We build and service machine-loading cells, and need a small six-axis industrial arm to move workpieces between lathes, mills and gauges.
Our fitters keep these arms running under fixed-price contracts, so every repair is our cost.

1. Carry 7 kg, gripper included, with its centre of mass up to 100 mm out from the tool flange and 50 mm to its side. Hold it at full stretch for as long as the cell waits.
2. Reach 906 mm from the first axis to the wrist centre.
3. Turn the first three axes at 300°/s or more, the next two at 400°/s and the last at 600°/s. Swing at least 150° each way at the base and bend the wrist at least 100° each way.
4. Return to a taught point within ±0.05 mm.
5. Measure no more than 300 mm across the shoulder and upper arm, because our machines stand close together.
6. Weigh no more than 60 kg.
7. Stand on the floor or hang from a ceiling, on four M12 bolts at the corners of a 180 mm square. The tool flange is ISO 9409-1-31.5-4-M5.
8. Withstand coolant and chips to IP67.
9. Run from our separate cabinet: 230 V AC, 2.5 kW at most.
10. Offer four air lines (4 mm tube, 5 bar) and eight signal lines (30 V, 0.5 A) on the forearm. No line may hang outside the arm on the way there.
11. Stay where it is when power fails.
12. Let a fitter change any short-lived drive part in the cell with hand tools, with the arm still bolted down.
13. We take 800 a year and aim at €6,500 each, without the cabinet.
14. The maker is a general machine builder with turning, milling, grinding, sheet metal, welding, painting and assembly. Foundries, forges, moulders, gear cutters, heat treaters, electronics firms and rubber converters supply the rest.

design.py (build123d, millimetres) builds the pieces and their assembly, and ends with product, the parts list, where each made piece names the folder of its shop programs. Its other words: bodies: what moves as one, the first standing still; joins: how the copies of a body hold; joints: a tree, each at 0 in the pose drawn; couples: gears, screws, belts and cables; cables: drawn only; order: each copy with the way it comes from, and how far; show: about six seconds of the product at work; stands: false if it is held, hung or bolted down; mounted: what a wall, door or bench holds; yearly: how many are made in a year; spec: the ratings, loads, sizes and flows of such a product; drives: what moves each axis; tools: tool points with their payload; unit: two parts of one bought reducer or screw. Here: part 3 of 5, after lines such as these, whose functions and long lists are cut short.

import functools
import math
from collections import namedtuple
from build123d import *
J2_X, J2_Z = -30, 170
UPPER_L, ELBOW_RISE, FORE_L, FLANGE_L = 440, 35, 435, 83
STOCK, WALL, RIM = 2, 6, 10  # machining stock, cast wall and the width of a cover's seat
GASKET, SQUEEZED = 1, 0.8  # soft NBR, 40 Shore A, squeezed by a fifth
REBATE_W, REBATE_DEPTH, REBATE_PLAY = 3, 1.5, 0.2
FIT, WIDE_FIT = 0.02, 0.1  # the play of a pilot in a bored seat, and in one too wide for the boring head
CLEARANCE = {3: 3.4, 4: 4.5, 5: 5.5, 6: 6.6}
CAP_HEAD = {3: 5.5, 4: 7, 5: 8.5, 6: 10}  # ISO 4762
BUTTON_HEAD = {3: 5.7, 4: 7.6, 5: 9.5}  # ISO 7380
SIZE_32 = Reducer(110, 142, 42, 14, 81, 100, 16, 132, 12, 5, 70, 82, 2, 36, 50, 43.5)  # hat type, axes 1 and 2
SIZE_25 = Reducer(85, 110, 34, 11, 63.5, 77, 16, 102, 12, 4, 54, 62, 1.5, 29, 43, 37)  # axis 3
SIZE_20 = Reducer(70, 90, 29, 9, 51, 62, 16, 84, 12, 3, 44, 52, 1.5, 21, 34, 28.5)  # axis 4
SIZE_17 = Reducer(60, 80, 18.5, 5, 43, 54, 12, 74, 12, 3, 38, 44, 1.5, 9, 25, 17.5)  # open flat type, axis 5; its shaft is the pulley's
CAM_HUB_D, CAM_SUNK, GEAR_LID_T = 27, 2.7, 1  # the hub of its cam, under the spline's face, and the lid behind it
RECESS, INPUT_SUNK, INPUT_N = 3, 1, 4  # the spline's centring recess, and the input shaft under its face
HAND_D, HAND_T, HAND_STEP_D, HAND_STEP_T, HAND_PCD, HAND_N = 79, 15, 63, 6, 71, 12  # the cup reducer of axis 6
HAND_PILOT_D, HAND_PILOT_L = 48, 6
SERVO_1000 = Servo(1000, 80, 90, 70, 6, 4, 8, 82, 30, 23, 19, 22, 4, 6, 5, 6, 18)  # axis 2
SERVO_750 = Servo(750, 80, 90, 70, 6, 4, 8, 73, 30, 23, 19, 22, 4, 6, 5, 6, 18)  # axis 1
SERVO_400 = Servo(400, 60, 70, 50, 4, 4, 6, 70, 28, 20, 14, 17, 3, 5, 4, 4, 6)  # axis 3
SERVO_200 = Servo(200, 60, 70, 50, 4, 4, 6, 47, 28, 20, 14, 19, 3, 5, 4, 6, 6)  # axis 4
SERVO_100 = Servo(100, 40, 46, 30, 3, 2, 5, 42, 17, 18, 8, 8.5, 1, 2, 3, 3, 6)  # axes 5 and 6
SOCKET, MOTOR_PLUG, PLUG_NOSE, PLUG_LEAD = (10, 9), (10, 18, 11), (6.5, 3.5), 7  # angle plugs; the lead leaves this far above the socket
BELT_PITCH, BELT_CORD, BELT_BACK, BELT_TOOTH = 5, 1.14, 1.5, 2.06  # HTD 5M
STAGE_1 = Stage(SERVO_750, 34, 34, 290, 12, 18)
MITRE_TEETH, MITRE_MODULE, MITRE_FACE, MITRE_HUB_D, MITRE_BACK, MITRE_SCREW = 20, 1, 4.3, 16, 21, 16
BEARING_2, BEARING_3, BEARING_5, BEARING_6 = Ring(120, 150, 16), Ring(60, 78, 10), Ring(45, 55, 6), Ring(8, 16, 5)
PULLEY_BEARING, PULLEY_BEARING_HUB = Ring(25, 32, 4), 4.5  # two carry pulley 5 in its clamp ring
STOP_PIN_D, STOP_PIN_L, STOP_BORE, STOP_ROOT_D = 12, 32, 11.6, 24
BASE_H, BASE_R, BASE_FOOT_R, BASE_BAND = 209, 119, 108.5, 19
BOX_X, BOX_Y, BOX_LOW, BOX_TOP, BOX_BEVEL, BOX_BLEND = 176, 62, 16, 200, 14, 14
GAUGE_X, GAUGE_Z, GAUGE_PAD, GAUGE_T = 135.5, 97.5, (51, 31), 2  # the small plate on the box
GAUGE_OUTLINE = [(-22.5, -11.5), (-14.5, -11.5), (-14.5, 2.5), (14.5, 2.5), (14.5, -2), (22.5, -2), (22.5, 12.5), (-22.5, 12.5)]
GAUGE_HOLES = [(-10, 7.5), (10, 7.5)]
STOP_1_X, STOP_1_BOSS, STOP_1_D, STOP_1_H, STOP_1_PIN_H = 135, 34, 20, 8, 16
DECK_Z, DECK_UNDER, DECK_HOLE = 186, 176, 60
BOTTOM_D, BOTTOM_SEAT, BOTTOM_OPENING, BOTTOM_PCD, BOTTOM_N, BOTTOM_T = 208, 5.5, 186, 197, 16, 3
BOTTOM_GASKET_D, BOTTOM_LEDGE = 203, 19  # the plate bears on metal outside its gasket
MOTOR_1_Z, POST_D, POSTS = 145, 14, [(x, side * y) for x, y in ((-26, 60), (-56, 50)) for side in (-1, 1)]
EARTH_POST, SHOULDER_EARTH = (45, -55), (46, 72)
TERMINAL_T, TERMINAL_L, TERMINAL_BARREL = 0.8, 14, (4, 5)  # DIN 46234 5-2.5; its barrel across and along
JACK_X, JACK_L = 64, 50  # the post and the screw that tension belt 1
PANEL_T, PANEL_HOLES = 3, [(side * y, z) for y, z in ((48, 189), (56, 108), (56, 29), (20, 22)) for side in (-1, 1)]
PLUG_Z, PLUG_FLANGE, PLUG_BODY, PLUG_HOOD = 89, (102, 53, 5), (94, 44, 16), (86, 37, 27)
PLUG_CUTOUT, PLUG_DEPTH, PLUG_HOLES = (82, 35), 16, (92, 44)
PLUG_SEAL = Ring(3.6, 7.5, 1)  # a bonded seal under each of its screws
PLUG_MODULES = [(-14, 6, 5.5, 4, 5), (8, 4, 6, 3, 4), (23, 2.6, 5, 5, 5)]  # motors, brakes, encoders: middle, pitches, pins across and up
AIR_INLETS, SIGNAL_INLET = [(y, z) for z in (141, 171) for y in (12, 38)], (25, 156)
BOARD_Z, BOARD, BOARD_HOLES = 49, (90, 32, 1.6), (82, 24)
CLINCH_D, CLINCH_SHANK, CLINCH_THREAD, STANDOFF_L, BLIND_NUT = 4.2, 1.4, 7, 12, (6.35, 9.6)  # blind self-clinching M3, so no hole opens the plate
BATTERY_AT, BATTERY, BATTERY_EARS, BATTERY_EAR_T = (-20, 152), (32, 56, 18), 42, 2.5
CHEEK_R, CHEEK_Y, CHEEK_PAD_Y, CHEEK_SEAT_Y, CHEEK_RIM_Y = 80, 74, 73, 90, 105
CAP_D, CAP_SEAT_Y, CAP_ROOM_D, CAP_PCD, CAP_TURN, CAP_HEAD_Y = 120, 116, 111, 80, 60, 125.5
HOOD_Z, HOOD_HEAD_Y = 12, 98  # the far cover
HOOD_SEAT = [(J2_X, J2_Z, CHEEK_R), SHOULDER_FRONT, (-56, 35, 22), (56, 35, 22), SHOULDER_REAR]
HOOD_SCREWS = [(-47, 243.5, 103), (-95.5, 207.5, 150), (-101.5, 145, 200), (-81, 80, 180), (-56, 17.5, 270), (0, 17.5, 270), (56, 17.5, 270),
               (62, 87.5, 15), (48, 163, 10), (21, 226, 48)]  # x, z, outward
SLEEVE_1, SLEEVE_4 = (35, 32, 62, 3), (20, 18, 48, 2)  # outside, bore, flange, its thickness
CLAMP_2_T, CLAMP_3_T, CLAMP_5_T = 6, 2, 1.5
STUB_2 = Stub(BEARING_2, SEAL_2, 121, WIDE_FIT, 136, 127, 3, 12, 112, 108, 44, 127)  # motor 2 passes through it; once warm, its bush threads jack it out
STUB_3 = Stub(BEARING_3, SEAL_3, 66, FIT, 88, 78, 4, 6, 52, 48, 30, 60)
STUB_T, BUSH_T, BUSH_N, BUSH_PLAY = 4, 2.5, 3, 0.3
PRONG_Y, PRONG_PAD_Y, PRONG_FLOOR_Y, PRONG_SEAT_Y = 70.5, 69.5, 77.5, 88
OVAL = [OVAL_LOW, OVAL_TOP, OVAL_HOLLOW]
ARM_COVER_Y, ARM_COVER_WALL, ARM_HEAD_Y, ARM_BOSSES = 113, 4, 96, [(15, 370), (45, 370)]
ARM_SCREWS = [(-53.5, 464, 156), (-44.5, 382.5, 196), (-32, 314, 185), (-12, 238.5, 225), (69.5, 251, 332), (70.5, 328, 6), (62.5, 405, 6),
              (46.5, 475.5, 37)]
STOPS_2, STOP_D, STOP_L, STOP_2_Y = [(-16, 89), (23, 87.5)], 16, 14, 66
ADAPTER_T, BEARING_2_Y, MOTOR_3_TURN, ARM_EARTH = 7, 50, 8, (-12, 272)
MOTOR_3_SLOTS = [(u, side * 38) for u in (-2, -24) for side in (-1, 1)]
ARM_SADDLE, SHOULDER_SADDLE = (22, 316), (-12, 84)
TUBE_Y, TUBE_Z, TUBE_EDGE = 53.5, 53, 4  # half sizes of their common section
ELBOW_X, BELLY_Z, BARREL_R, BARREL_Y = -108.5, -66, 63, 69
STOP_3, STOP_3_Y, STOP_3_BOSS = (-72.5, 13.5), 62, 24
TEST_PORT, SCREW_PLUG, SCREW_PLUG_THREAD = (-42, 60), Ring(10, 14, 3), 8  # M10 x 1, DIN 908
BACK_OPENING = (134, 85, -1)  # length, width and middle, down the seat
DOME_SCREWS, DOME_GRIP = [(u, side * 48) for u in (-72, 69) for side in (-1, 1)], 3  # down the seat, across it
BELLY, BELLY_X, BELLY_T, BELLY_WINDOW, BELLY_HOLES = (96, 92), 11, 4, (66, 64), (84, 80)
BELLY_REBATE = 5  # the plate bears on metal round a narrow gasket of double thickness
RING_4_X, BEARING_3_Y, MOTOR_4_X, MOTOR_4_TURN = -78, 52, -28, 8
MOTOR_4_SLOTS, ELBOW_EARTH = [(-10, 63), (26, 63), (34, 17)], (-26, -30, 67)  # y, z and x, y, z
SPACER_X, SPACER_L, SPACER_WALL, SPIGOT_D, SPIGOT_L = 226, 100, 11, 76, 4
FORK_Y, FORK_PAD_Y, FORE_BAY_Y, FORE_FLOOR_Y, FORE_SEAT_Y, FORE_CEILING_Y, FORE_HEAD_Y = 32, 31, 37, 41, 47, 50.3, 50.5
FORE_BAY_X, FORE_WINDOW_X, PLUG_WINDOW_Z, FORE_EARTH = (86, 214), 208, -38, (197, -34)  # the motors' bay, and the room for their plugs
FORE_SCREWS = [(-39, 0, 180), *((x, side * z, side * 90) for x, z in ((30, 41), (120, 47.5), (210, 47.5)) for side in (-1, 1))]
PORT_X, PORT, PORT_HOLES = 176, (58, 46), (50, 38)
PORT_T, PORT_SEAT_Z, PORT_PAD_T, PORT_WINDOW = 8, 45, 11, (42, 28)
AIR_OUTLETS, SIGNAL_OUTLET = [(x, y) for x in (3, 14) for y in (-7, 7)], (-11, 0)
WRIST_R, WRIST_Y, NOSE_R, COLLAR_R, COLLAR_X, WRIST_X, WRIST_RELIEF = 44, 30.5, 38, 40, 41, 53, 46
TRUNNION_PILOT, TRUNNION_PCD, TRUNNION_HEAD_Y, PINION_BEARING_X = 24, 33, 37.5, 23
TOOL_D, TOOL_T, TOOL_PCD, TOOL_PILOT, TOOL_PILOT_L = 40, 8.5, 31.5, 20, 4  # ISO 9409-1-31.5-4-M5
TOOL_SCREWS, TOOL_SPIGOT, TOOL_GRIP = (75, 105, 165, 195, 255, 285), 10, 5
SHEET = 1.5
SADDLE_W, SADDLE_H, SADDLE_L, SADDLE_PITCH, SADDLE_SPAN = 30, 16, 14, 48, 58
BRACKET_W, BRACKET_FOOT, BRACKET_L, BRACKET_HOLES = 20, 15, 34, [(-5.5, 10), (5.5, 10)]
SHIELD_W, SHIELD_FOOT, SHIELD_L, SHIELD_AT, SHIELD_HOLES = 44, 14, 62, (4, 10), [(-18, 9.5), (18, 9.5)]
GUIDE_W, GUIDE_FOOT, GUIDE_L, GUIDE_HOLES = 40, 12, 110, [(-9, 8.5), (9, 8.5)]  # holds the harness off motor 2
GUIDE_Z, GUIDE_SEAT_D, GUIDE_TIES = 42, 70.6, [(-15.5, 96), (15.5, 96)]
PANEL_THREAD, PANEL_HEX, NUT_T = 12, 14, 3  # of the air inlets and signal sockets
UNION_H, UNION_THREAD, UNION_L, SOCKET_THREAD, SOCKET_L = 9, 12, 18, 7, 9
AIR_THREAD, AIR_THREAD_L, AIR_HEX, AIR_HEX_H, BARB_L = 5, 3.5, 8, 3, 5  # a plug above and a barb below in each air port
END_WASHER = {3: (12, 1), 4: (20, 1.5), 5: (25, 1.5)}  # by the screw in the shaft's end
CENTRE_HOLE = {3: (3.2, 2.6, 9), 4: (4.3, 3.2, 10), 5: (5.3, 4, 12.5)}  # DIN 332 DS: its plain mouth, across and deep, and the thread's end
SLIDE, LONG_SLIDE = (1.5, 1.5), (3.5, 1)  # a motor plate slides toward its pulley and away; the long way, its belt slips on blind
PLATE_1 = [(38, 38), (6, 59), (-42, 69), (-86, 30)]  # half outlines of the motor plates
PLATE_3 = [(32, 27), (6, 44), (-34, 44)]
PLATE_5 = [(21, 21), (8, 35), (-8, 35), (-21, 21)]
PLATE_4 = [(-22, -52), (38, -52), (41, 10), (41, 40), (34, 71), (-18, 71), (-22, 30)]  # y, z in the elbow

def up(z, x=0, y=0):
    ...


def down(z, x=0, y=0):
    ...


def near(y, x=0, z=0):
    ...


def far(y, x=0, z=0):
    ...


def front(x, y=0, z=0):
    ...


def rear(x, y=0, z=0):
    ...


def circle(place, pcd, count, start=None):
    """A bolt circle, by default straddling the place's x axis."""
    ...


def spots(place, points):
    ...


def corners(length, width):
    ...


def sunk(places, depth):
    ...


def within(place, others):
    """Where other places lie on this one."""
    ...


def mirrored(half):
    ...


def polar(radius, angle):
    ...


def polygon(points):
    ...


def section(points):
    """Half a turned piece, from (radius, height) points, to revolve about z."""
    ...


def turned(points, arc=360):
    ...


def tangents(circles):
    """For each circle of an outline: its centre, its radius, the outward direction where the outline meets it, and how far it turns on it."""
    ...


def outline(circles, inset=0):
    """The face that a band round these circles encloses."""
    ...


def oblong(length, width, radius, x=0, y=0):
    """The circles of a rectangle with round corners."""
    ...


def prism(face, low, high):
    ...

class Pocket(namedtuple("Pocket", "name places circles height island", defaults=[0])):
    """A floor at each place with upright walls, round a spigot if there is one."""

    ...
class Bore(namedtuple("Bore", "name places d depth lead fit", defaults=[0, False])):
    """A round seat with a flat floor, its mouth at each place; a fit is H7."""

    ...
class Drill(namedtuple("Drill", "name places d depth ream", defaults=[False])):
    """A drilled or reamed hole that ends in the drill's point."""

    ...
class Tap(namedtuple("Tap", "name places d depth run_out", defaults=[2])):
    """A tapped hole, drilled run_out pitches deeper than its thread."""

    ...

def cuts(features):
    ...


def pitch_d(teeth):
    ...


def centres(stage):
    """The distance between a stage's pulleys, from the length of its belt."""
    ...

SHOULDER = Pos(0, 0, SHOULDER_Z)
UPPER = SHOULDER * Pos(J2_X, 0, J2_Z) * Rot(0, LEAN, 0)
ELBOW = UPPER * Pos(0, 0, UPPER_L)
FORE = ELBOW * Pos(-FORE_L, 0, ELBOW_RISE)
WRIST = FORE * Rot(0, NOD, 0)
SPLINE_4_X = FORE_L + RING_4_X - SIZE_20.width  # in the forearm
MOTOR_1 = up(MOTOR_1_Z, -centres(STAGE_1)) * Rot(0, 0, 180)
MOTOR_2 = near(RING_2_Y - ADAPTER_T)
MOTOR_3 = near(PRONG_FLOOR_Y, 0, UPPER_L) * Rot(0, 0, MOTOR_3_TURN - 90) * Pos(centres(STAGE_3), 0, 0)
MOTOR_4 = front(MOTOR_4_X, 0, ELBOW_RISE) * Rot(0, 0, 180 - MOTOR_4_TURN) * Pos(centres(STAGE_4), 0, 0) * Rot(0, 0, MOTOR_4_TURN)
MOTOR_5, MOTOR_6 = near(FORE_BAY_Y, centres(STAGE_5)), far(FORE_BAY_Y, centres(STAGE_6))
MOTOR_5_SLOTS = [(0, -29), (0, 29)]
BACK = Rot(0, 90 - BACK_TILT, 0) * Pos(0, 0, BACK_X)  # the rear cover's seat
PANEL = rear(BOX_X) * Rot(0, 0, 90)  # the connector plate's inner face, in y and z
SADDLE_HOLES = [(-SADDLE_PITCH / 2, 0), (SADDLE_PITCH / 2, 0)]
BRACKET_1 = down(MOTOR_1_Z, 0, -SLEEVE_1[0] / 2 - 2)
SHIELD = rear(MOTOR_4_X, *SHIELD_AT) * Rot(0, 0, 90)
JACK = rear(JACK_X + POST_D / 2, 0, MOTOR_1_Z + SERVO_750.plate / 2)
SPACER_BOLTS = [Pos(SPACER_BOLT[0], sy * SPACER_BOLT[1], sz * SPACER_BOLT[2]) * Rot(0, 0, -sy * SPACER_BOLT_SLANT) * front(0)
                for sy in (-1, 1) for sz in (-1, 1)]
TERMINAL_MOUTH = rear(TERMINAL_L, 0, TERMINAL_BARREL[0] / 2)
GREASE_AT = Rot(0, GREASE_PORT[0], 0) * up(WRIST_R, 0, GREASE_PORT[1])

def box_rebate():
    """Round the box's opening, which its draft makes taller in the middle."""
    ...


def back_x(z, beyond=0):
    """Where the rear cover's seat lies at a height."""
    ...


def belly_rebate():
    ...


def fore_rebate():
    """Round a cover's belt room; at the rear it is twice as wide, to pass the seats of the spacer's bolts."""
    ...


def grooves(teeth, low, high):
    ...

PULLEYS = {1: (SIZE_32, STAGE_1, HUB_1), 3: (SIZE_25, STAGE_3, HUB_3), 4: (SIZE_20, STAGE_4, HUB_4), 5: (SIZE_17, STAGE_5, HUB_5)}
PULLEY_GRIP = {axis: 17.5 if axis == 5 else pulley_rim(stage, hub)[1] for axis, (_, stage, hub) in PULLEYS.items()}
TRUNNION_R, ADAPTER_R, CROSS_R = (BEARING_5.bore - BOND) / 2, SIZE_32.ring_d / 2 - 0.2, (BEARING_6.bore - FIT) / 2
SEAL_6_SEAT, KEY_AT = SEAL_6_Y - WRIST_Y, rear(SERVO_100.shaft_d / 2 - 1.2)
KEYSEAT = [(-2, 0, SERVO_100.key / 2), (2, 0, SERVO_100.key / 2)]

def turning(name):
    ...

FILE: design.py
def make_stub_3():
    return turning("stub 3")


def make_sleeve_1():
    return turning("sleeve 1")


def make_sleeve_4():
    return turning("sleeve 4")


def make_cable_bush_2():
    return turning("cable bush 2")


def make_cable_bush_3():
    return turning("cable bush 3")


def make_seal_ring():
    return turning("seal ring")


def make_stop_collar():
    return make_tube(STOP_BORE, STOP_D, STOP_L)


def make_base_stop_collar():
    return make_tube(STOP_BORE, STOP_1_D, STOP_1_H)


def make_motor_adapter():
    return turning("motor adapter")


def make_trunnion():
    return turning("trunnion")


def make_cross_shaft():
    return turning("cross shaft")


def make_tool_flange():
    return turning("tool flange")


def make_pulley_1():
    return turning("pulley 1")


def make_pulley_3():
    return turning("pulley 3")


def make_pulley_4():
    return turning("pulley 4")


def make_pulley_5():
    return turning("pulley 5")


# ================================================================ Flat pieces: an outline, its openings, then seats and threads
Flat = namedtuple("Flat", "outline openings thickness features", defaults=[()])


def discs(d, points):
    return [Pos(p[0], p[1], 0) * Face(Wire.make_circle(d / 2)) for p in points]


def slots(width, points, slide):
    slack, tight = slide
    return [outline([(x - tight, y, width / 2), (x + slack, y, width / 2)]) for x, y in points]


def soft_corners(points, radius):
    """A polygon with every corner rounded."""
    middle = tuple((a + b) / 2 for a, b in zip(points[0], points[-1]))
    return polygon([middle, *((*p, radius) for p in points)])


def motor_plate(servo, shape, bolts, bolt, slide=SLIDE, openings=(), threads=()):
    top = up(servo.plate)
    features = [Bore("motor pilot", [down(0)], servo.pilot, servo.plate + 0.5, 0.3, True),
                Tap("motor threads", circle(down(0), servo.pcd, 4), servo.screw, servo.plate + 2)]
    if threads:
        features.append(Tap("bracket threads", [p * Pos(0, 0, -servo.plate) * Rot(180, 0, 0) for p in spots(top, threads)], 3, servo.plate + 1.5))
    return Flat(soft_corners(shape, 5), [*discs(servo.pilot - 2, [(0, 0)]), *slots(CLEARANCE[bolt], bolts, slide), *openings], servo.plate, features)


def gasket(outside, inside, screws=(), size=4):
    """Screws (u, v, outward) pass through notches in its edge."""
    r = CLEARANCE[size] / 2 + 0.1
    return Flat(outside, [inside, *(Pos(u, v, 0) * Rot(0, 0, out) * outline([(0, 0, r), (15, 0, r)]) for u, v, out in screws)], GASKET)


def narrow_gasket(rebate):
    return Flat(outline(rebate, REBATE_PLAY), [outline(rebate, REBATE_W)], 2 * GASKET)


def outward(points, middle=(0, 0)):
    """Each point with the way to the nearest side."""
    return [(u, v, 90 if v > middle[1] else 270) for u, v in points]


def in_elbow(points):
    return within(MOTOR_4, [front(0, y, z) for y, z in points])


PANEL_OUTLINE = soft_corners([(s * y, z) for s in (1, -1)
                              for y, z in ((BOX_Y, BOX_LOW), (BOX_Y, BOX_TOP - BOX_BEVEL), (BOX_Y - BOX_BEVEL, BOX_TOP))[::s]], 3)
BOTTOM_HOLES = [(*tuple(p.position)[:2], math.degrees(math.atan2(p.position.Y, p.position.X))) for p in circle(up(0), BOTTOM_PCD, BOTTOM_N)]
PLUG_SCREWS = [(u, PLUG_Z + v) for u, v in corners(*PLUG_HOLES)]
BOARD_POSTS = [(u, BOARD_Z + v) for u, v in corners(*BOARD_HOLES)]
BATTERY_SCREWS = [(BATTERY_AT[0] + s * BATTERY_EARS / 2, BATTERY_AT[1]) for s in (-1, 1)]
DOME_SEAT = [(BACK.inverse() * Pos(back_x(z), 0, z)).position.X for z in (ELBOW_RISE + TUBE_Z - 1, BELLY_Z)]

FLAT = {
    "bottom plate": Flat(*discs(BOTTOM_D - 1, [(0, 0)]), discs(CLEARANCE[4], BOTTOM_HOLES), BOTTOM_T),
    "connector plate": Flat(PANEL_OUTLINE,
                            [outline(oblong(*PLUG_CUTOUT, 3, 0, PLUG_Z)), *discs(CLEARANCE[4], PANEL_HOLES),
                             *discs(PANEL_THREAD + 0.3, [*AIR_INLETS, SIGNAL_INLET])], PANEL_T, [
        Drill("holes for standoffs and nuts", spots(up(PANEL_T), BOARD_POSTS + BATTERY_SCREWS + PLUG_SCREWS), CLINCH_D, PANEL_T + 1.5, True)]),
    "zero gauge": Flat(soft_corners(GAUGE_OUTLINE, 1), discs(CLEARANCE[3], GAUGE_HOLES), GAUGE_T),
    "belly plate": Flat(outline(oblong(*BELLY, 6)), discs(CLEARANCE[3], corners(*BELLY_HOLES)), BELLY_T),
    "port plate": Flat(outline(oblong(*PORT, 4)), [], PORT_T,
                       [Drill("screw holes", spots(up(PORT_T), corners(*PORT_HOLES)), CLEARANCE[3], PORT_T + 0.5),
                        Tap("air ports", spots(up(PORT_T), AIR_OUTLETS), AIR_THREAD, PORT_T + 2),
                        Tap("signal port", [up(PORT_T, *SIGNAL_OUTLET)], PANEL_THREAD, PORT_T + 2.5)]),
    "gear lid": Flat(*discs(SIZE_17.ring_d - 0.4, [(0, 0)]), discs(CLEARANCE[3], within(up(0), circle(up(0), SIZE_17.ring_pcd, SIZE_17.ring_n))),
                     GEAR_LID_T),
    "motor plate 1": motor_plate(SERVO_750, mirrored(PLATE_1), within(MOTOR_1, [up(0, x, y) for x, y in POSTS]), 5, LONG_SLIDE,
                                 slots(SLEEVE_1[0] + 2, within(MOTOR_1, [up(0)]), LONG_SLIDE), within(MOTOR_1, spots(BRACKET_1, BRACKET_HOLES))),
    "motor plate 3": motor_plate(SERVO_400, mirrored(PLATE_3), MOTOR_3_SLOTS, 4),
    "motor plate 4": motor_plate(SERVO_200, in_elbow(PLATE_4), in_elbow(MOTOR_4_SLOTS), 4, LONG_SLIDE,
                                 slots(SLEEVE_4[0] + 3, in_elbow([(0, ELBOW_RISE)]), LONG_SLIDE), within(MOTOR_4, spots(SHIELD, SHIELD_HOLES))),
    "wrist motor plate": motor_plate(SERVO_100, mirrored(PLATE_5), MOTOR_5_SLOTS, 4),
    "bottom gasket": gasket(*discs(BOTTOM_GASKET_D - 1.5, [(0, 0)]), *discs(BOTTOM_OPENING, [(0, 0)]), BOTTOM_HOLES),
    "connector gasket": narrow_gasket(box_rebate()),
    "round gasket": gasket(*discs(CAP_D - 1, [(0, 0)]), *discs(CAP_ROOM_D + 1, [(0, 0)])),
    "shoulder gasket": gasket(outline(HOOD_SEAT, 0.5), outline(HOOD_SEAT, RIM + 0.5), HOOD_SCREWS),
    "arm gasket": gasket(outline(OVAL, 0.5), outline(OVAL, RIM + 0.5), ARM_SCREWS),
    "rear gasket": gasket(outline(oblong(DOME_SEAT[1] - DOME_SEAT[0] - 1, 2 * TUBE_Y - 1, TUBE_EDGE, sum(DOME_SEAT) / 2)),
                          outline(oblong(*BACK_OPENING[:2], 8, BACK_OPENING[2])), outward(DOME_SCREWS)),
    "belly gasket": Flat(outline(belly_rebate(), 0.3), [outline(belly_rebate(), BELLY_REBATE - 1)], 2 * GASKET),
    "forearm gasket": narrow_gasket(fore_rebate()),
    "port gasket": gasket(outline(oblong(*PORT, 4)), outline(oblong(*PORT_WINDOW, 4.5)), outward(corners(*PORT_HOLES)), 3),
}


def flat(name):
    shape, openings, thickness, features = FLAT[name]
    blank, tools = shape.cut(*openings), cuts(features)
    with BuildPart() as piece:
        extrude(blank, thickness, dir=(0, 0, 1))
        if tools:
            add(tools, mode=Mode.SUBTRACT)
    return piece.part


def make_bottom_plate():
    return flat("bottom plate")


def make_connector_plate():
    return flat("connector plate")


def make_zero_gauge():
    return flat("zero gauge")


def make_belly_plate():
    return flat("belly plate")


def make_port_plate():
    return flat("port plate")


def make_gear_lid():
    return flat("gear lid")


def make_motor_plate_1():
    return flat("motor plate 1")


def make_motor_plate_3():
    return flat("motor plate 3")


def make_motor_plate_4():
    return flat("motor plate 4")


def make_wrist_motor_plate():
    return flat("wrist motor plate")


def make_bottom_gasket():
    return flat("bottom gasket")


def make_connector_gasket():
    return flat("connector gasket")


def make_round_gasket():
    return flat("round gasket")


def make_shoulder_gasket():
    return flat("shoulder gasket")


def make_arm_gasket():
    return flat("arm gasket")


def make_rear_gasket():
    return flat("rear gasket")


def make_belly_gasket():
    return flat("belly gasket")


def make_forearm_gasket():
    return flat("forearm gasket")


def make_port_gasket():
    return flat("port gasket")


# ================================================================ Bent pieces and the board
def tie_slots(width, length):
    """Across and along a tongue: the slots for a cable tie."""
    return [(s * (width / 2 - 4.5), length - 8) for s in (-1, 1)]


def angle_piece(width, foot, length, holes):
    """A foot on z = 0 and a tongue along z that the harness is tied to."""
    side = Plane.YZ.offset(-width / 2) * polygon([(foot, 0), (foot, SHEET), (SHEET, SHEET, SHEET), (SHEET, length), (0, length), (0, 0, 2 * SHEET)])
    with BuildPart() as piece:
        extrude(side, width, dir=(1, 0, 0))
        with Locations(*holes):
            Hole(CLEARANCE[3] / 2, 2 * SHEET)
        with BuildSketch(Plane.XZ), Locations(*tie_slots(width, length)):
            SlotOverall(6, 2.5, rotation=90)
        extrude(amount=2 * SHEET, both=True, mode=Mode.SUBTRACT)
    return piece.part


def make_cable_bracket():
    return angle_piece(BRACKET_W, BRACKET_FOOT, BRACKET_L, BRACKET_HOLES)


def make_cable_plate():
    return angle_piece(SHIELD_W, SHIELD_FOOT, SHIELD_L, SHIELD_HOLES)


def make_cable_guide():
    """A foot on the motor adapter, a tongue clear of the stator, and a lip that stands on the brake."""
    end, drop = GUIDE_L, -GUIDE_Z / 2
    side = Plane.YZ.offset(-GUIDE_W / 2) * polygon([(GUIDE_FOOT, 0), (GUIDE_FOOT, SHEET), (SHEET, SHEET, SHEET), (SHEET, end, 2 * SHEET), (drop, end),
                                                    (drop, end - SHEET), (0, end - SHEET, SHEET), (0, 0, 2 * SHEET)])
    with BuildPart() as guide:
        extrude(side, GUIDE_W, dir=(1, 0, 0))
        with BuildSketch(), Locations(*GUIDE_HOLES):
            Circle(CLEARANCE[3] / 2)
        extrude(amount=SHEET, mode=Mode.SUBTRACT)
        with BuildSketch(Plane.XY.offset(end)), Locations((0, -GUIDE_Z)):
            Circle(GUIDE_SEAT_D / 2)
        extrude(amount=-SHEET, mode=Mode.SUBTRACT)
        with BuildSketch(Plane.XZ), Locations(*GUIDE_TIES):
            SlotOverall(6, 2.5, rotation=90)
        extrude(amount=2 * SHEET, both=True, mode=Mode.SUBTRACT)
    return guide.part


def make_saddle():
    inner, outer, end = SADDLE_W / 2, SADDLE_W / 2 + SHEET, SADDLE_SPAN / 2
    under = [(end, 0), (inner, 0, 2 * SHEET), (inner, SADDLE_H, SHEET), (-inner, SADDLE_H, SHEET), (-inner, 0, 2 * SHEET), (-end, 0)]
    over = [(-end, SHEET), (-outer, SHEET, SHEET), (-outer, SADDLE_H + SHEET, 2 * SHEET), (outer, SADDLE_H + SHEET, 2 * SHEET), (outer, SHEET, SHEET),
            (end, SHEET)]
    side = section(under + over)
    with BuildPart() as saddle:
        extrude(side, SADDLE_L / 2, both=True)
        with Locations(*SADDLE_HOLES):
            Hole(CLEARANCE[3] / 2, 2 * SHEET)
    return saddle.part


def make_battery_board():
    with BuildPart() as board:
        with BuildSketch():
            Rectangle(*BOARD[:2])
            with GridLocations(*BOARD_HOLES, 2, 2):
                Circle(1.6, mode=Mode.SUBTRACT)
        extrude(amount=BOARD[2])
    return board.part


# ================================================================ Bought pieces, modelled simply
def spun(profile, added=(), removed=()):
    half = section(profile)
    with BuildPart() as piece:
        revolve(half, Axis.Z)
        if added:
            add(list(added))
        if removed:
            add(list(removed), mode=Mode.SUBTRACT)
    return piece.part


def rods(places, d, depth):
    return [place * prism(Face(Wire.make_circle(d / 2)), -depth, 0) for place in places]


def hexagon(across, low, high):
    return prism(polygon([tuple(polar(across / math.sqrt(3), 60 * k))[:2] for k in range(6)]), low, high)


def bar(x0, x1, width, low, high):
    return prism(polygon(mirrored([(x0, width / 2), (x1, width / 2)])), low, high)


@functools.cache
def make_cap_screw(d, length):
    r, tip = CAP_HEAD[d] / 2, 0.1 * d
    return spun([(0, d), (r - tip, d), (r, d - tip), (r, 0), (d / 2, 0), (d / 2, tip - length), (d / 2 - tip, -length), (0, -length)],
                removed=[hexagon(d - 1 if d > 3 else 2.5, 0.45 * d, d)])


@functools.cache
def make_button_screw(d, length):
    r, high, tip = BUTTON_HEAD[d] / 2, 0.55 * d, 0.1 * d
    return spun([(0, high), (0.4 * d, high), (0.9 * r, 0.4 * high), (r, 0.15 * high), (r, 0), (d / 2, 0), (d / 2, tip - length),
                 (d / 2 - tip, -length), (0, -length)], removed=[hexagon(d / 2 + 0.5, 0.4 * high, high)])


def make_hex_screw(d, length):
    tip = 0.12 * d
    return spun([(0, 0), (d / 2, 0), (d / 2, tip - length), (d / 2 - tip, -length), (0, -length)], added=[hexagon(1.6 * d, 0, 0.7 * d)])


@functools.cache
def make_set_screw(d, length):
    return spun([(0, 0), (d / 2, 0), (d / 2, 0.12 * d - length), (0.38 * d, -length), (0, -length)], removed=[hexagon(d / 2, -0.5 * d, 0)])


def make_tube(bore, outside, length):
    return spun([(bore / 2, 0), (outside / 2, 0), (outside / 2, length), (bore / 2, length)])


def make_end_washer(d):
    return make_tube(d + 0.3, *END_WASHER[d])


def make_inner_ring(ring):
    bore, outer = ring.bore / 2, ring.bore / 2 + 0.16 * (ring.outside - ring.bore)
    return spun([(bore + 0.2, 0), (outer, 0), (outer, ring.width), (bore + 0.2, ring.width), (bore, ring.width - 0.2), (bore, 0.2)])


def make_outer_ring(ring):
    inner, outer = ring.bore / 2 + 0.16 * (ring.outside - ring.bore) + 0.2, ring.outside / 2
    return spun([(inner, 0), (outer - 0.3, 0), (outer, 0.3), (outer, ring.width - 0.3), (outer - 0.3, ring.width), (inner, ring.width)])


def make_lip_seal(ring):
    """Its closed side is at z = width; the lip is drawn as it presses."""
    shaft, outer, w, case = ring.bore / 2, ring.outside / 2, ring.width, min(1.2, (ring.outside - ring.bore) / 6)
    return spun([(outer, 0.4), (outer, w), (shaft + 0.6, w), (shaft + 0.6, 0.6 * w), (shaft - 0.2, 0.3 * w), (shaft + 0.6, 0.1 * w),
                 (shaft + case + 0.2, 0.1 * w), (shaft + case + 0.2, w - case), (outer - case, w - case), (outer - case, 0), (outer - case / 3, 0)])


def make_o_ring(unit):
    with BuildPart() as ring:
        Torus((unit.oring + unit.cord) / 2, unit.cord / 2)
    return ring.part


def race(unit):
    """The V of a reducer's crossed roller bearing, from the spline's side to the back plate."""
    r, first, last = unit.spline_d / 2 + 0.5, -unit.step, unit.width / 6 - unit.width
    middle = (first + last) / 2
    return [(r, first), (r, middle + 1.5), (r + 1.5, middle), (r, middle - 1.5), (r, last)]

def make_circular_spline(unit):
    """The rigid toothed ring, with the bearing's inner race and, on a sealed unit, the cover on the input shaft."""
    r, cup, web = unit.spline_d / 2, unit.cup_d / 2, -RECESS - unit.width / 8
    shaft = unit.recess_d / 2 - 1 if unit is SIZE_17 else unit.shaft_d / 2 + 0.05
    groove, deep, (*v, (_, last)) = unit.oring / 2, -0.78 * unit.cord, race(unit)
    return spun([(unit.recess_d / 2, 0), (groove, 0), (groove, deep), (groove + 1.35 * unit.cord, deep), (groove + 1.35 * unit.cord, 0), (r - 0.5, 0),
                 (r, -0.5), (r, -unit.step), *v, (v[0][0], last + 0.5),
                 (cup + 2, last + 0.5), (cup + 2, web - unit.width / 3), (cup + 0.1, web - unit.width / 3), (cup + 0.1, web), (shaft, web),
                 (shaft, -RECESS), (unit.recess_d / 2, -RECESS)],
                removed=rods(circle(up(0), unit.spline_pcd, unit.spline_n), unit.screw, 3 * unit.screw))


def make_flexspline(unit, pilot=0):
    """The thin toothed hat, with the bearing's outer race and the back plate; a pilot there centres a motor."""
    r, cup, shaft, web = unit.ring_d / 2, unit.cup_d / 2, unit.shaft_d / 2 + 0.05, -RECESS - unit.width / 8
    v = [(u + 0.05, z) for u, z in race(unit)]
    end, spigot = -unit.width - RECESS, (pilot - FIT) / 2
    back = [(shaft, end), (spigot - 0.5, end), (spigot, end + 0.5), (spigot, -unit.width)] if pilot else [(shaft, -unit.width)]
    return spun([(cup, v[-1][1]), (cup, web - 0.5), (cup - 0.8, web - 0.5), (cup - 0.8, v[-1][1]), (shaft, v[-1][1]), *back, (r - 0.8, -unit.width),
                 (r, 0.8 - unit.width), (r, -unit.step - 0.5), (r - 0.5, -unit.step), *v],
                removed=rods(circle(up(0), unit.ring_pcd, unit.ring_n), CLEARANCE[unit.screw], unit.width))


def generator_outside(unit):
    """The input shaft with its cam, and the bearing that locates it on the back plate."""
    shaft, cam, top, back = unit.shaft_d / 2, unit.cup_d / 2 - 0.9, -RECESS - unit.width / 8 - 0.1, race(unit)[-1][1] + 0.1
    return [(shaft, -INPUT_SUNK), (shaft, top), (cam, top), (cam, top - unit.width / 4), (shaft, top - unit.width / 4),
            (shaft, back + 3), (shaft + 4, back + 3), (shaft + 4, back), (shaft, back), (shaft, INPUT_SUNK - unit.width)]


def input_end(unit):
    """The face of the hollow input shaft, or of the open unit's cam, that carries the pulley."""
    return down(INPUT_SUNK - unit.width) if unit is SIZE_20 else up(-CAM_SUNK if unit is SIZE_17 else -INPUT_SUNK)


def make_wave_generator(unit):
    bore, end = unit.hollow / 2, input_end(unit)
    return spun([(bore, -INPUT_SUNK), *generator_outside(unit), (bore, INPUT_SUNK - unit.width)],
                removed=[*rods([end], unit.hollow + 2, 2), *rods(circle(end, unit.input_pcd, INPUT_N), 3, 9)])


def make_cam(unit):
    """The wave generator of an open unit, which has no shaft or bearings of its own."""
    bore, (_, (_, top), *rim, (_, low)) = unit.hollow / 2 + 1, generator_outside(unit)[:5]
    return spun([(bore, -CAM_SUNK), (CAM_HUB_D / 2, -CAM_SUNK), (CAM_HUB_D / 2, top), *rim, (bore, low)],
                removed=rods(circle(input_end(unit), unit.input_pcd, INPUT_N), 3, 9))


def keyway(servo, low, high):
    return bar(0, servo.shaft_d / 2 + 0.4 * servo.key + 0.1, servo.key + 0.02, low, high)


def make_keyed_wave_generator(unit, servo):
    face = -unit.width - ADAPTER_T
    hub, floor, bore = face + servo.shoulder, face + servo.shaft_l + 0.5, servo.shaft_d / 2
    return spun([(bore, floor), (unit.hollow / 2, floor), (unit.hollow / 2, -INPUT_SUNK), *generator_outside(unit),
                 (1.75 * bore, INPUT_SUNK - unit.width), (1.75 * bore, hub), (bore, hub)], removed=[keyway(servo, hub, floor)])


def make_hand_housing():
    """The cup reducer of axis 6: rigid spline and outer race, with the screws that join them."""
    top, r = HAND_T + HAND_STEP_T, TOOL_D / 2 + 1.05
    return spun([(5.3, -HAND_PILOT_L), (HAND_PILOT_D / 2 - 0.5, -HAND_PILOT_L), ((HAND_PILOT_D - FIT) / 2, 0.5 - HAND_PILOT_L),
                 ((HAND_PILOT_D - FIT) / 2, 0), (HAND_D / 2, 0), (HAND_D / 2, HAND_T - 0.4), (HAND_D / 2 - 0.4, HAND_T),
                 (HAND_STEP_D / 2, HAND_T), (HAND_STEP_D / 2, top - 0.4), (HAND_STEP_D / 2 - 0.4, top), (r, top), (r, 18), (r + 2, 16), (r, 14),
                 (r, -2), (5.3, -2)],
                added=rods(circle(up(top + 2), 52, 12), 4.5, 2),
                removed=[*rods(circle(up(HAND_T), HAND_PCD, HAND_N), CLEARANCE[3], HAND_T),
                         *(p * hexagon(2, -1.5, 0) for p in circle(up(top + 2), 52, 12))])


def make_hand_output():
    top, r = FLANGE_L - TOOL_T - WRIST_X, TOOL_D / 2 + 1
    return spun([(0, top - 3.5), (TOOL_SPIGOT / 2, top - 3.5), (TOOL_SPIGOT / 2, top), (r, top), (r, 18), (r + 2, 16), (r, 14), (r, -1.5),
                 (r - 0.8, -1.5), (r - 0.8, 12), (0, 12)],
                removed=rods([up(top) * Pos(polar(TOOL_PCD / 2, a)) for a in TOOL_SCREWS], 3, 7))


def make_hand_input():
    """Its shaft slides into the pinion's bearing, whose inner ring lies between the shoulder and the shim."""
    cam, shoulder, end, r = TOOL_D / 2 + 0.1, PINION_BEARING_X + BEARING_6.width - WRIST_X, 7 - WRIST_X, CROSS_R
    return spun([(0, 5), (cam, 5), (cam, -1), (5.25, -1), (5.25, shoulder), (r, shoulder), (r, end + 0.5), (r - 0.5, end), (0, end)],
                removed=Pocket("keyseat", [up(MITRE_SCREW - WRIST_X) * KEY_AT], KEYSEAT, 2).solids())


def make_mitre_gear():
    """Its cone's apex is at the origin; its keyway lies along x, under a set screw."""
    half, pitch_r = math.sqrt(0.5), MITRE_TEETH * MITRE_MODULE / 2
    cone, slant = pitch_r / half, math.radians(20)

    def flank(height):
        roll = math.acos(min(cone * math.cos(slant) / (cone + height), 1))
        turn = (math.pi * MITRE_MODULE / 2 - 0.12) / 2 / cone + math.tan(slant) - slant - math.tan(roll) + roll
        return (cone + height) * math.cos(turn) - cone, (cone + height) * math.sin(turn)

    heel = Plane((pitch_r, 0, pitch_r), x_dir=(1, 0, -1),
                 z_dir=(1, 0, 1)) * polygon(mirrored([flank(h * MITRE_MODULE) for h in (-1.6, -0.8, -0.35, 0, 0.5, 1)])).outer_wire()
    toe = 1 - MITRE_FACE / cone
    tooth = Solid.make_loft([heel, Wire.make_polygon([Vector(v) * toe for v in (e.start_point() for e in heel.order_edges())])], ruled=True)
    root, bore, hub = (pitch_r - 1.25 * MITRE_MODULE * half, pitch_r + 1.25 * MITRE_MODULE * half), BEARING_6.bore / 2, MITRE_HUB_D / 2
    blank = [(bore, root[1] * toe - 0.1), (root[0] * toe - 0.1, root[1] * toe - 0.1), (root[0] + 0.1, root[1] + 0.1), (hub, root[1] + 1.3),
             (hub, MITRE_BACK - 1), (5.25, MITRE_BACK - 1), (5.25, MITRE_BACK), (bore, MITRE_BACK)]
    return spun(blank, added=[Rot(0, 0, 360 * k / MITRE_TEETH) * tooth for k in range(MITRE_TEETH)],
                removed=[keyway(SERVO_100, 0, MITRE_BACK), *rods([rear(hub, 0, MITRE_SCREW)], 3, hub)])


def servo_ends(servo):
    return -servo.stator, -servo.stator - servo.brake, -servo.stator - servo.brake - servo.encoder


def make_servo_stator(servo):
    """Flange, pilot and wound frame; z = 0 is the mounting face."""
    half, shaft, end = servo.frame / 2, servo.shaft_d / 2 + 1.3, servo_ends(servo)[0]
    bolts, head = circle(up(0), servo.pcd, 4), CAP_HEAD[servo.screw]
    square = prism(polygon(corners(servo.frame, servo.frame)), end, 3)
    shape = turned([(servo.shaft_d, 0), (servo.shaft_d, 2.5), ((servo.pilot - FIT) / 2 - 0.3, 2.5), ((servo.pilot - FIT) / 2, 2.2),
                    ((servo.pilot - FIT) / 2, 0), (1.33 * half, 0), (1.33 * half, -servo.flange), (1.2 * half, -servo.flange), (1.2 * half, end),
                    (shaft, end), (shaft, end + 5), (half / 2 + 0.5, end + 5), (half / 2 + 0.5, -10), (shaft, -10), (shaft, 0)])
    with BuildPart() as stator:
        add(shape & square)
        add([*rods(circle(up(0), servo.pcd, servo.holes, 45), CLEARANCE[servo.screw], servo.flange),
             *rods(sunk(bolts, servo.flange), head + 2.5, servo.stator)], mode=Mode.SUBTRACT)
    return stator.part


def make_servo_brake(servo):
    first, last, _ = servo_ends(servo)
    shaft, r = servo.shaft_d / 2 + 1.3, 0.44 * servo.frame
    return spun([(shaft, first), (r, first), (r, last + 1), (r - 1, last), (shaft, last), (shaft, last + 5), (0.7 * r, last + 5),
                 (0.7 * r, last + 8.4), (shaft, last + 8.4)])


def servo_sockets(servo):
    """The mouths of the power and the encoder socket, which look along y."""
    middle = servo_ends(servo)[1] - servo.socket
    return [far(servo.frame / 2 - 0.5, s * 6, middle) for s in (-1, 1)]


def make_servo_encoder(servo):
    """The encoder's cap, with the motor's two keyed sockets."""
    _, first, last = servo_ends(servo)
    r, sockets = 0.37 * servo.frame, servo_sockets(servo)
    x, y = SOCKET[0] / 2, SOCKET[1] / 2
    shell = polygon([(-x, -y), (x, -y), (x, y - 2), (x - 2, y), (-x, y)])
    return spun([(0, first - 4.5), (servo.shaft_d / 2 + 1.3, first - 4.5), (servo.shaft_d / 2 + 1.3, first), (r, first), (r, last + 2), (r - 2, last),
                 (0, last)],
                added=[p * prism(shell, -servo.frame / 4, 0) for p in sockets], removed=rods(sockets, PLUG_NOSE[0], PLUG_NOSE[1] + 0.5))


def make_motor_plug():
    """z = 0 is the socket's mouth; the lead leaves along -y, toward the motor's flange."""
    with BuildPart() as body:
        with BuildSketch(), Locations((0, (SOCKET[1] - MOTOR_PLUG[1]) / 2)):
            RectangleRounded(*MOTOR_PLUG[:2], 2)
        extrude(amount=MOTOR_PLUG[2])
        with BuildSketch():
            Circle(PLUG_NOSE[0] / 2)
        extrude(amount=-PLUG_NOSE[1])
    return body.part


def make_servo_rotor(servo):
    """Shaft with its key, the magnets and the brake's disc. The end screw stretches over the plain mouth of the centre hole."""
    (stator, brake, _), r, half = servo_ends(servo), servo.shaft_d / 2, servo.frame / 2
    journal, disc = r + 1.25, 0.3 * servo.frame
    key = bar(0, r + 0.4 * servo.key, servo.key, servo.shoulder + 1, servo.shaft_l - 1)
    end, (*mouth, tapped) = [up(servo.shaft_l)], CENTRE_HOLE[servo.end_screw]
    return spun([(0, servo.shaft_l), (r - 0.3, servo.shaft_l), (r, servo.shaft_l - 0.3), (r, servo.shoulder), (journal, servo.shoulder),
                 (journal, -10.2), (half / 2, -10.2), (half / 2, stator + 5.2), (journal, stator + 5.2),
                 (journal, brake + 8.2), (disc, brake + 8.2), (disc, brake + 5.2), (journal, brake + 5.2), (journal, brake - 4), (0, brake - 4)],
                added=[key], removed=[*rods(end, *mouth), *rods(end, servo.end_screw, tapped)])


def make_motor_pulley(stage):
    """Flanged and keyed; z = 0 is the motor's face."""
    servo, rim = stage.servo, (pitch_d(stage.motor_teeth) - BELT_CORD) / 2
    low, high, bore, floor = stage.rise - stage.width / 2 - 0.3, stage.rise + stage.width / 2 + 0.3, servo.shaft_d / 2, servo.shaft_l + 0.5
    well = END_WASHER[servo.end_screw][0] / 2 + 0.5
    return spun([(bore, servo.shoulder), (bore + 1.25, servo.shoulder), (bore + 1.25, servo.shoulder + 0.5), (1.75 * bore, servo.shoulder + 0.5),
                 (1.75 * bore, low - 0.7), (rim + 2.2, low - 0.7), (rim + 2.2, low), (rim, low),
                 (rim, high), (rim + 2.2, high), (rim + 2.2, high + 0.7), (well, high + 0.7), (well, floor), (bore, floor)],
                removed=[keyway(servo, servo.shoulder, floor), *grooves(stage.motor_teeth, low, high).solids()])


def make_belt(stage):
    """Round the motor's pulley at the origin and the driven one on -x; its teeth are drawn on the free spans only"""
    wheels = [(0, 0, (pitch_d(stage.motor_teeth) - BELT_CORD) / 2), (-centres(stage), 0, (pitch_d(stage.teeth) - BELT_CORD) / 2)]
    band = outline(wheels, -BELT_BACK).cut(outline(wheels, -0.02))
    teeth, stations = [], tangents(wheels)
    tooth = polygon([(0.5, -1.5), (0.5, 1.5), (-BELT_TOOTH, 0.9), (-BELT_TOOTH, -0.9)])
    for centre, r, meet, turn in stations:
        start = Pos(centre + polar(r, meet + turn)) * Rot(0, 0, meet + turn)
        teeth += [start * Pos(0, k * BELT_PITCH, 0) * tooth for k in range(3, int(centres(stage) / BELT_PITCH) - 2)]
    with BuildPart() as belt:
        extrude(Pos(0, 0, stage.rise) * band.fuse(*teeth), stage.width / 2, dir=(0, 0, 1), both=True)
    return belt.part


def make_key():
    with BuildPart() as key:
        with BuildSketch():
            SlotCenterToCenter(4, SERVO_100.key)
        extrude(amount=SERVO_100.key)
    return key.part


def make_main_connector():
    """A heavy-duty bulkhead housing with its three modules and the pegs for the hood's latch."""
    floor = PLUG_HOOD[2] - 12
    with BuildPart() as connector:
        for (length, width, height), radius in ((PLUG_FLANGE, 5), (PLUG_BODY, 8), (PLUG_HOOD, 5), ((*(v - 2 for v in PLUG_CUTOUT), -PLUG_DEPTH), 5)):
            with BuildSketch():
                RectangleRounded(length, width, radius)
            extrude(amount=height)
        with BuildSketch(Plane.XY.offset(PLUG_HOOD[2])):
            RectangleRounded(PLUG_HOOD[0] - 6, PLUG_HOOD[1] - 6, 3)
        extrude(amount=floor - PLUG_HOOD[2], mode=Mode.SUBTRACT)
        with BuildSketch(Plane.XY.offset(floor)):
            for middle, *grid in PLUG_MODULES:
                with Locations((middle, 0)), GridLocations(*grid):
                    RegularPolygon(grid[0] / 5, 4)
        extrude(amount=9)
        with BuildSketch(Plane.XZ), Locations((-22, 13), (22, 13)):
            Circle(2.5)
        extrude(amount=PLUG_FLANGE[1] / 2 - 1, both=True)
        with Locations((0, 0, PLUG_BODY[2])), GridLocations(*PLUG_HOLES, 2, 2):
            CounterBoreHole(CLEARANCE[3] / 2, PLUG_SEAL.outside / 2 + 0.25, PLUG_BODY[2] - PLUG_FLANGE[2], PLUG_BODY[2])
    return connector.part


def make_air_inlet():
    """A push-in bulkhead union for 4 mm tube; z = 0 is the plate's outer face."""
    r = PANEL_THREAD / 2
    return spun([(0, 0), (r, 0), (r, -UNION_THREAD), (r - 1, -UNION_THREAD), (r - 1, -UNION_L), (0, -UNION_L)],
                added=[hexagon(PANEL_HEX, 0, UNION_H)], removed=rods([up(UNION_H)], 4, UNION_H + UNION_L))


def make_air_plug():
    """Closes an air port until a gripper's fitting takes its place."""
    return spun([(0, 0), (AIR_THREAD / 2, 0), (AIR_THREAD / 2, -AIR_THREAD_L), (0, -AIR_THREAD_L)], added=[hexagon(AIR_HEX, 0, AIR_HEX_H)])


def make_air_barb():
    r, tip = AIR_THREAD / 2, AIR_HEX_H + BARB_L
    return spun([(0, -AIR_THREAD_L), (r, -AIR_THREAD_L), (r, AIR_HEX_H), (1.4, AIR_HEX_H), (1.4, tip - 2.5), (1.8, tip - 2.5), (1.2, tip), (0, tip)],
                added=[hexagon(AIR_HEX, 0, AIR_HEX_H)], removed=rods([up(tip)], 1.8, tip + AIR_THREAD_L))


def make_signal_socket():
    """M12 x 1, A-coded, eight poles, IEC 61076-2-101."""
    r = PANEL_THREAD / 2
    return spun([(0, 3), (r - 1.8, 3), (r - 1.8, 10), (r, 10), (r, -SOCKET_THREAD), (r - 1, -SOCKET_THREAD), (r - 1, -SOCKET_L), (0, -SOCKET_L)],
                added=[hexagon(PANEL_HEX, 0, 2.5)])


def make_panel_nut():
    with BuildPart() as nut:
        with BuildSketch():
            RegularPolygon(PANEL_HEX / 2, 6, major_radius=False, rotation=30)
            Circle(PANEL_THREAD / 2, mode=Mode.SUBTRACT)
        extrude(amount=NUT_T)
    return nut.part


def make_screw_plug():
    r, collar, high = SCREW_PLUG.bore / 2, SCREW_PLUG.outside / 2, SCREW_PLUG.width
    return spun([(0, high), (collar, high), (collar, 0), (r, 0), (r, 0.6 - SCREW_PLUG_THREAD), (r - 0.6, -SCREW_PLUG_THREAD), (0, -SCREW_PLUG_THREAD)],
                removed=[hexagon(5, high - 5, high)])


def make_dowel(d, length):
    return spun([(0, 0), (0.4 * d, 0), (d / 2, 0.1 * d), (d / 2, length - 0.1 * d), (0.4 * d, length), (0, length)])


def make_standoff():
    """Its closed end, at z = 0, is flush with the plate's outer face."""
    return spun([(0, 0), (CLINCH_D / 2, 0), (CLINCH_D / 2, STANDOFF_L), (0, STANDOFF_L)], removed=rods([up(STANDOFF_L)], 3, CLINCH_THREAD))


def make_blind_nut():
    """Its shank stands in the plate, whose inner face is z = 0."""
    r, end = BLIND_NUT[0] / 2, CLINCH_SHANK - BLIND_NUT[1]
    return spun([(0, CLINCH_SHANK), (CLINCH_D / 2, CLINCH_SHANK), (CLINCH_D / 2, 0), (r, 0), (r, end), (0, end)],
                removed=rods([up(CLINCH_SHANK)], 3, CLINCH_THREAD))


def make_ring_terminal():
    barrel = rods([TERMINAL_MOUTH], *TERMINAL_BARREL)
    return spun([(2.65, 0), (5, 0), (5, TERMINAL_T), (2.65, TERMINAL_T)], added=[bar(4, TERMINAL_L - 3, TERMINAL_BARREL[0] - 0.5, 0, TERMINAL_T), *barrel])


def make_battery():
    with BuildPart() as pack:
        with BuildSketch(Plane.XZ), Locations((0, BATTERY[2] / 2)):
            RectangleRounded(BATTERY[0], BATTERY[2], 6)
        extrude(amount=BATTERY[1] / 2, both=True)
        with BuildSketch():
            SlotCenterToCenter(BATTERY_EARS, 10)
            with GridLocations(BATTERY_EARS, 0, 2, 1):
                Circle(CLEARANCE[3] / 2, mode=Mode.SUBTRACT)
        extrude(amount=BATTERY_EAR_T)
    return pack.part


# ================================================================ Where everything stands
BASE = Location()
REDUCER_1, REDUCER_2, REDUCER_3 = down(DECK_Z), near(CHEEK_PAD_Y), near(PRONG_PAD_Y)
REDUCER_4, REDUCER_5, REDUCER_6 = FORE * front(SPLINE_4_X), near(FORK_PAD_Y), WRIST * front(-WRIST_X)
AXIS_2, AXIS_3 = SHOULDER * Pos(J2_X, 0, J2_Z), UPPER * Pos(0, 0, UPPER_L)  # on the link that stands still
MOTOR_AT = {1: MOTOR_1, 2: UPPER * MOTOR_2, 3: UPPER * MOTOR_3, 4: ELBOW * MOTOR_4, 5: FORE * MOTOR_5, 6: FORE * MOTOR_6}
SERVOS = {1: SERVO_750, 2: SERVO_1000, 3: SERVO_400, 4: SERVO_200, 5: SERVO_100, 6: SERVO_100}
SOCKET_TURN = {1: 90, 2: -90, 3: -90, 4: 90, 5: 180, 6: -90}  # each motor is clocked so that its sockets meet the harness
CASE_AT = {axis: place * Rot(0, 0, SOCKET_TURN[axis]) for axis, place in MOTOR_AT.items()}
PLUG_AT = {kind: {axis: CASE_AT[axis] * servo_sockets(servo)[k] for axis, servo in SERVOS.items()} for k, kind in enumerate(("power", "encoder"))}
PULLEY_AT = {1: REDUCER_1 * input_end(SIZE_32), 3: AXIS_3 * REDUCER_3 * input_end(SIZE_25), 4: REDUCER_4 * input_end(SIZE_20),
             5: FORE * REDUCER_5 * input_end(SIZE_17)}
CROSS_SHAFT, TRUNNION = WRIST * far(FORE_BAY_Y) * Rot(0, 0, 180 / MITRE_TEETH), WRIST * far(WRIST_Y)
PINION, WHEEL = WRIST * front(0) * Rot(0, 0, -90), CROSS_SHAFT * Pos(0, 0, -FORE_BAY_Y)
TOOL = WRIST * front(TOOL_T - FLANGE_L)
PORT_AT, BELLY_AT, GAUGE_AT = FORE * up(PORT_SEAT_Z, PORT_X), ELBOW * down(BELLY_Z, BELLY_X), near(BOX_Y + 2, GAUGE_X, GAUGE_Z)
OUTSIDE, INSIDE = PANEL * up(PANEL_T), PANEL * Rot(0, 180, 0)
BOARD_AT = INSIDE * up(STANDOFF_L - PANEL_T, 0, BOARD_Z)
BATTERY_ON = INSIDE * up(STANDOFF_L - PANEL_T, -BATTERY_AT[0], BATTERY_AT[1])
SADDLE_AT = [SHOULDER * far(CHEEK_SEAT_Y, *SHOULDER_SADDLE), UPPER * far(PRONG_FLOOR_Y, *ARM_SADDLE)]
BUSH_AT = {2: AXIS_2 * far(CHEEK_SEAT_Y + STUB_T), 3: AXIS_3 * far(PRONG_FLOOR_Y + STUB_T)}
STOP_AT, STOP_1_AT = [*spots(UPPER * near(STOP_2_Y), STOPS_2), ELBOW * near(STOP_3_Y, *STOP_3)], up(BASE_H, STOP_1_X)
STOP_PIN_AT = [*sunk(STOP_AT, STOP_PIN_L - STOP_L), STOP_1_AT * up(STOP_1_PIN_H - STOP_PIN_L)]
EARTH_AT = {"base": down(MOTOR_1_Z + SERVO_750.plate, *EARTH_POST), "shoulder": SHOULDER * far(CHEEK_SEAT_Y, *SHOULDER_EARTH) * Rot(0, 0, 160),
            "upper arm": UPPER * far(PRONG_FLOOR_Y, *ARM_EARTH), "elbow": ELBOW * rear(*ELBOW_EARTH) * Rot(0, 0, 110),
            "forearm": FORE * far(FORE_BAY_Y, *FORE_EARTH) * Rot(0, 0, -90)}
PULLEY_BEARING_AT = [FORE * near(y) for y in (FORE_BAY_Y + PULLEY_BEARING_HUB - PULLEY_BEARING.width, FORK_PAD_Y - RECESS + 0.5)]
PORT_TOP, PORT_UNDER = PORT_AT * up(SQUEEZED + PORT_T), spots(PORT_AT * down(SQUEEZED), [(x, -y) for x, y in AIR_OUTLETS])
FORE_SIDES = [FORE, FORE * Rot(180, 0, 0)]


def spline_bolts(place, unit, grip):
    return circle(place * up(grip), unit.spline_pcd, unit.spline_n)


def ring_bolts(place, unit):
    return circle(place * up(-unit.step), unit.ring_pcd, unit.ring_n)


def motor_bolts(axis):
    servo = SERVOS[axis]
    return circle(CASE_AT[axis] * down(-servo.flange), servo.pcd, servo.holes, -45)


def pulley_bolts(axis):
    return circle(PULLEY_AT[axis] * up(PULLEY_GRIP[axis]), PULLEYS[axis][0].input_pcd, INPUT_N)


def washer_at(place, servo):
    return place * up(servo.shaft_l + 0.5)


def end_bolt(place, servo):
    return [washer_at(place, servo) * up(END_WASHER[servo.end_screw][1])]


def edge_bolts(link, side, y, screws):
    return [link * side(y, x, z) for x, z, _ in screws]


# Cap screws are class 12.9, cover and plate screws A2-70.
# Every screw goes in with thread locker, which also seals its thread, and the bolted faces of reducers, stubs, trunnion,
# seal ring and spacer go together on anaerobic flange sealant. Neither film is drawn
CAP, COVER, BUTTON, PLATE_SCREW, SET, HEX = "Cap screw", "Cover screw", "Button screw", "Plate screw", "Set screw", "Hexagon screw"
Bolts = namedtuple("Bolts", "kind d length body places")
BOLTS = {
    "spline 1": Bolts(CAP, 5, 20, "base", spline_bolts(REDUCER_1, SIZE_32, DECK_Z - DECK_UNDER)),
    "ring 1": Bolts(CAP, 5, 40, "shoulder", ring_bolts(REDUCER_1, SIZE_32)),
    "spline 2": Bolts(CAP, 5, 30, "shoulder", spline_bolts(AXIS_2 * near(CHEEK_SEAT_Y), SIZE_32, CLAMP_2_T)),
    "ring 2": Bolts(CAP, 5, 45, "upper arm", ring_bolts(UPPER * REDUCER_2, SIZE_32)),
    "spline 3": Bolts(CAP, 4, 16, "upper arm", spline_bolts(AXIS_3 * near(PRONG_FLOOR_Y), SIZE_25, CLAMP_3_T)),
    "ring 3": Bolts(CAP, 4, 30, "elbow", ring_bolts(ELBOW * REDUCER_3, SIZE_25)),
    "spline 4": Bolts(CAP, 3, 16, "forearm", spline_bolts(REDUCER_4, SIZE_20, SPACER_WALL)),
    "ring 4": Bolts(CAP, 3, 25, "elbow", ring_bolts(REDUCER_4, SIZE_20)),
    "spline 5": Bolts(CAP, 3, 12, "forearm", spline_bolts(FORE * near(FORE_BAY_Y), SIZE_17, CLAMP_5_T)),
    "ring 5": Bolts(CAP, 3, 20, "wrist", ring_bolts(WRIST * REDUCER_5, SIZE_17)),
    "ring 6": Bolts(CAP, 3, 20, "wrist", circle(REDUCER_6 * up(HAND_T), HAND_PCD, HAND_N)),
    "tool flange": Bolts(CAP, 3, 10, "flange", [TOOL * up(TOOL_GRIP) * Pos(polar(TOOL_PCD / 2, a)) for a in TOOL_SCREWS]),
    **{f"motor {axis}": Bolts(CAP, servo.screw, servo.flange + servo.plate, body, motor_bolts(axis))
       for (axis, servo), body in zip(SERVOS.items(), ("base", "upper arm", "upper arm", "elbow", "forearm", "forearm"))},
    **{f"shaft {axis}": Bolts(BUTTON, servo.end_screw, 2 * servo.end_screw + 2, f"rotor {axis}", end_bolt(MOTOR_AT[axis], servo))
       for axis, servo in SERVOS.items()},
    "cross shaft": Bolts(BUTTON, 3, 8, "cross shaft", end_bolt(CROSS_SHAFT, SERVO_100)),
    **{f"pulley {axis}": Bolts(CAP, 3, length, f"input {axis}", pulley_bolts(axis)) for axis, length in ((1, 35), (3, 35), (4, 45), (5, 25))},
    "plate 1": Bolts(CAP, 5, 16, "base", [down(MOTOR_1_Z, x, y) for x, y in POSTS]),
    "jack": Bolts(HEX, 5, JACK_L, "base", [rear(JACK_L - centres(STAGE_1) - PLATE_1[-1][0], 0, JACK.position.Z)]),
    "plate 3": Bolts(CAP, 4, 10, "upper arm", spots(MOTOR_AT[3] * up(SERVO_400.plate), MOTOR_3_SLOTS)),
    "plate 4": Bolts(CAP, 4, 12, "elbow", [ELBOW * rear(MOTOR_4_X, y, z) for y, z in MOTOR_4_SLOTS]),
    **{f"plate {axis}": Bolts(CAP, 4, 8, "forearm", spots(MOTOR_AT[axis] * up(SERVO_100.plate), MOTOR_5_SLOTS)) for axis in (5, 6)},
    "stub 2": Bolts(CAP, STUB_2.screw, 10, "shoulder", circle(BUSH_AT[2], STUB_2.pcd, STUB_2.screws)),
    "stub 3": Bolts(CAP, STUB_3.screw, 10, "upper arm", circle(BUSH_AT[3], STUB_3.pcd, STUB_3.screws)),

    **{f"bush {axis}": Bolts(BUTTON, 3, 6, body, circle(BUSH_AT[axis] * up(BUSH_T), stub.bush_pcd, BUSH_N))
       for axis, stub, body in ((2, STUB_2, "shoulder"), (3, STUB_3, "upper arm"))},
    "trunnion": Bolts(CAP, 3, 12, "wrist", circle(WRIST * far(TRUNNION_HEAD_Y), TRUNNION_PCD, 4)),
    "pinion": Bolts(SET, 3, 3, "input 6", [PINION * up(MITRE_SCREW) * KEY_AT * up(SERVO_100.key + 3)]),
    "wheel": Bolts(SET, 3, 3, "cross shaft", [WHEEL * up(MITRE_SCREW) * KEY_AT * up(SERVO_100.key + 3)]),
    "grease plug": Bolts(SET, 5, 5, "wrist", [WRIST * GREASE_AT * up(-0.5)]),
    **{f"spacer {k}": Bolts(CAP, 5, 20, "forearm", [FORE * place for place in SPACER_BOLTS[2 * k - 2:2 * k]]) for k in (1, 2)},
    "bottom plate": Bolts(BUTTON, 4, 10, "base", circle(down(BOTTOM_SEAT - BOTTOM_T), BOTTOM_PCD, BOTTOM_N)),
    "connector plate": Bolts(CAP, 4, 10, "base", spots(OUTSIDE, PANEL_HOLES)),
    "connector": Bolts(CAP, 3, 12, "base", spots(OUTSIDE * up(PLUG_FLANGE[2] + PLUG_SEAL.width), PLUG_SCREWS)),
    "board": Bolts(CAP, 3, 6, "base", spots(BOARD_AT * up(BOARD[2]), corners(*BOARD_HOLES))),
    **{f"{link} earth": Bolts(CAP, 5, length, link, [place * up(TERMINAL_T)]) for (link, place), length in zip(EARTH_AT.items(), (10, 10, 8, 10, 8))},
    "gauge": Bolts(BUTTON, 3, 6, "base", spots(GAUGE_AT * up(GAUGE_T), GAUGE_HOLES)),
    "round cover": Bolts(COVER, 4, 35, "shoulder", circle(AXIS_2 * near(CAP_HEAD_Y), CAP_PCD, 4, CAP_TURN)),
    "shoulder cover": Bolts(COVER, 4, 16, "shoulder", edge_bolts(SHOULDER, far, HOOD_HEAD_Y, HOOD_SCREWS)),
    "belt cover": Bolts(COVER, 4, 16, "upper arm", edge_bolts(UPPER, near, ARM_HEAD_Y, ARM_SCREWS)),
    "cable cover": Bolts(COVER, 4, 16, "upper arm", edge_bolts(UPPER, far, ARM_HEAD_Y, ARM_SCREWS)),
    "rear cover": Bolts(COVER, 4, 10, "elbow", spots(ELBOW * BACK * up(SQUEEZED + DOME_GRIP), DOME_SCREWS)),
    "belly plate": Bolts(PLATE_SCREW, 3, 10, "elbow", spots(BELLY_AT * up(BELLY_T), corners(*BELLY_HOLES))),
    "port plate": Bolts(COVER, 3, 16, "forearm", spots(PORT_TOP, corners(*PORT_HOLES))),
    **{f"forearm cover {k}": Bolts(COVER, 3, 8, "forearm", edge_bolts(side, near, FORE_HEAD_Y, FORE_SCREWS)) for k, side in enumerate(FORE_SIDES, 1)},
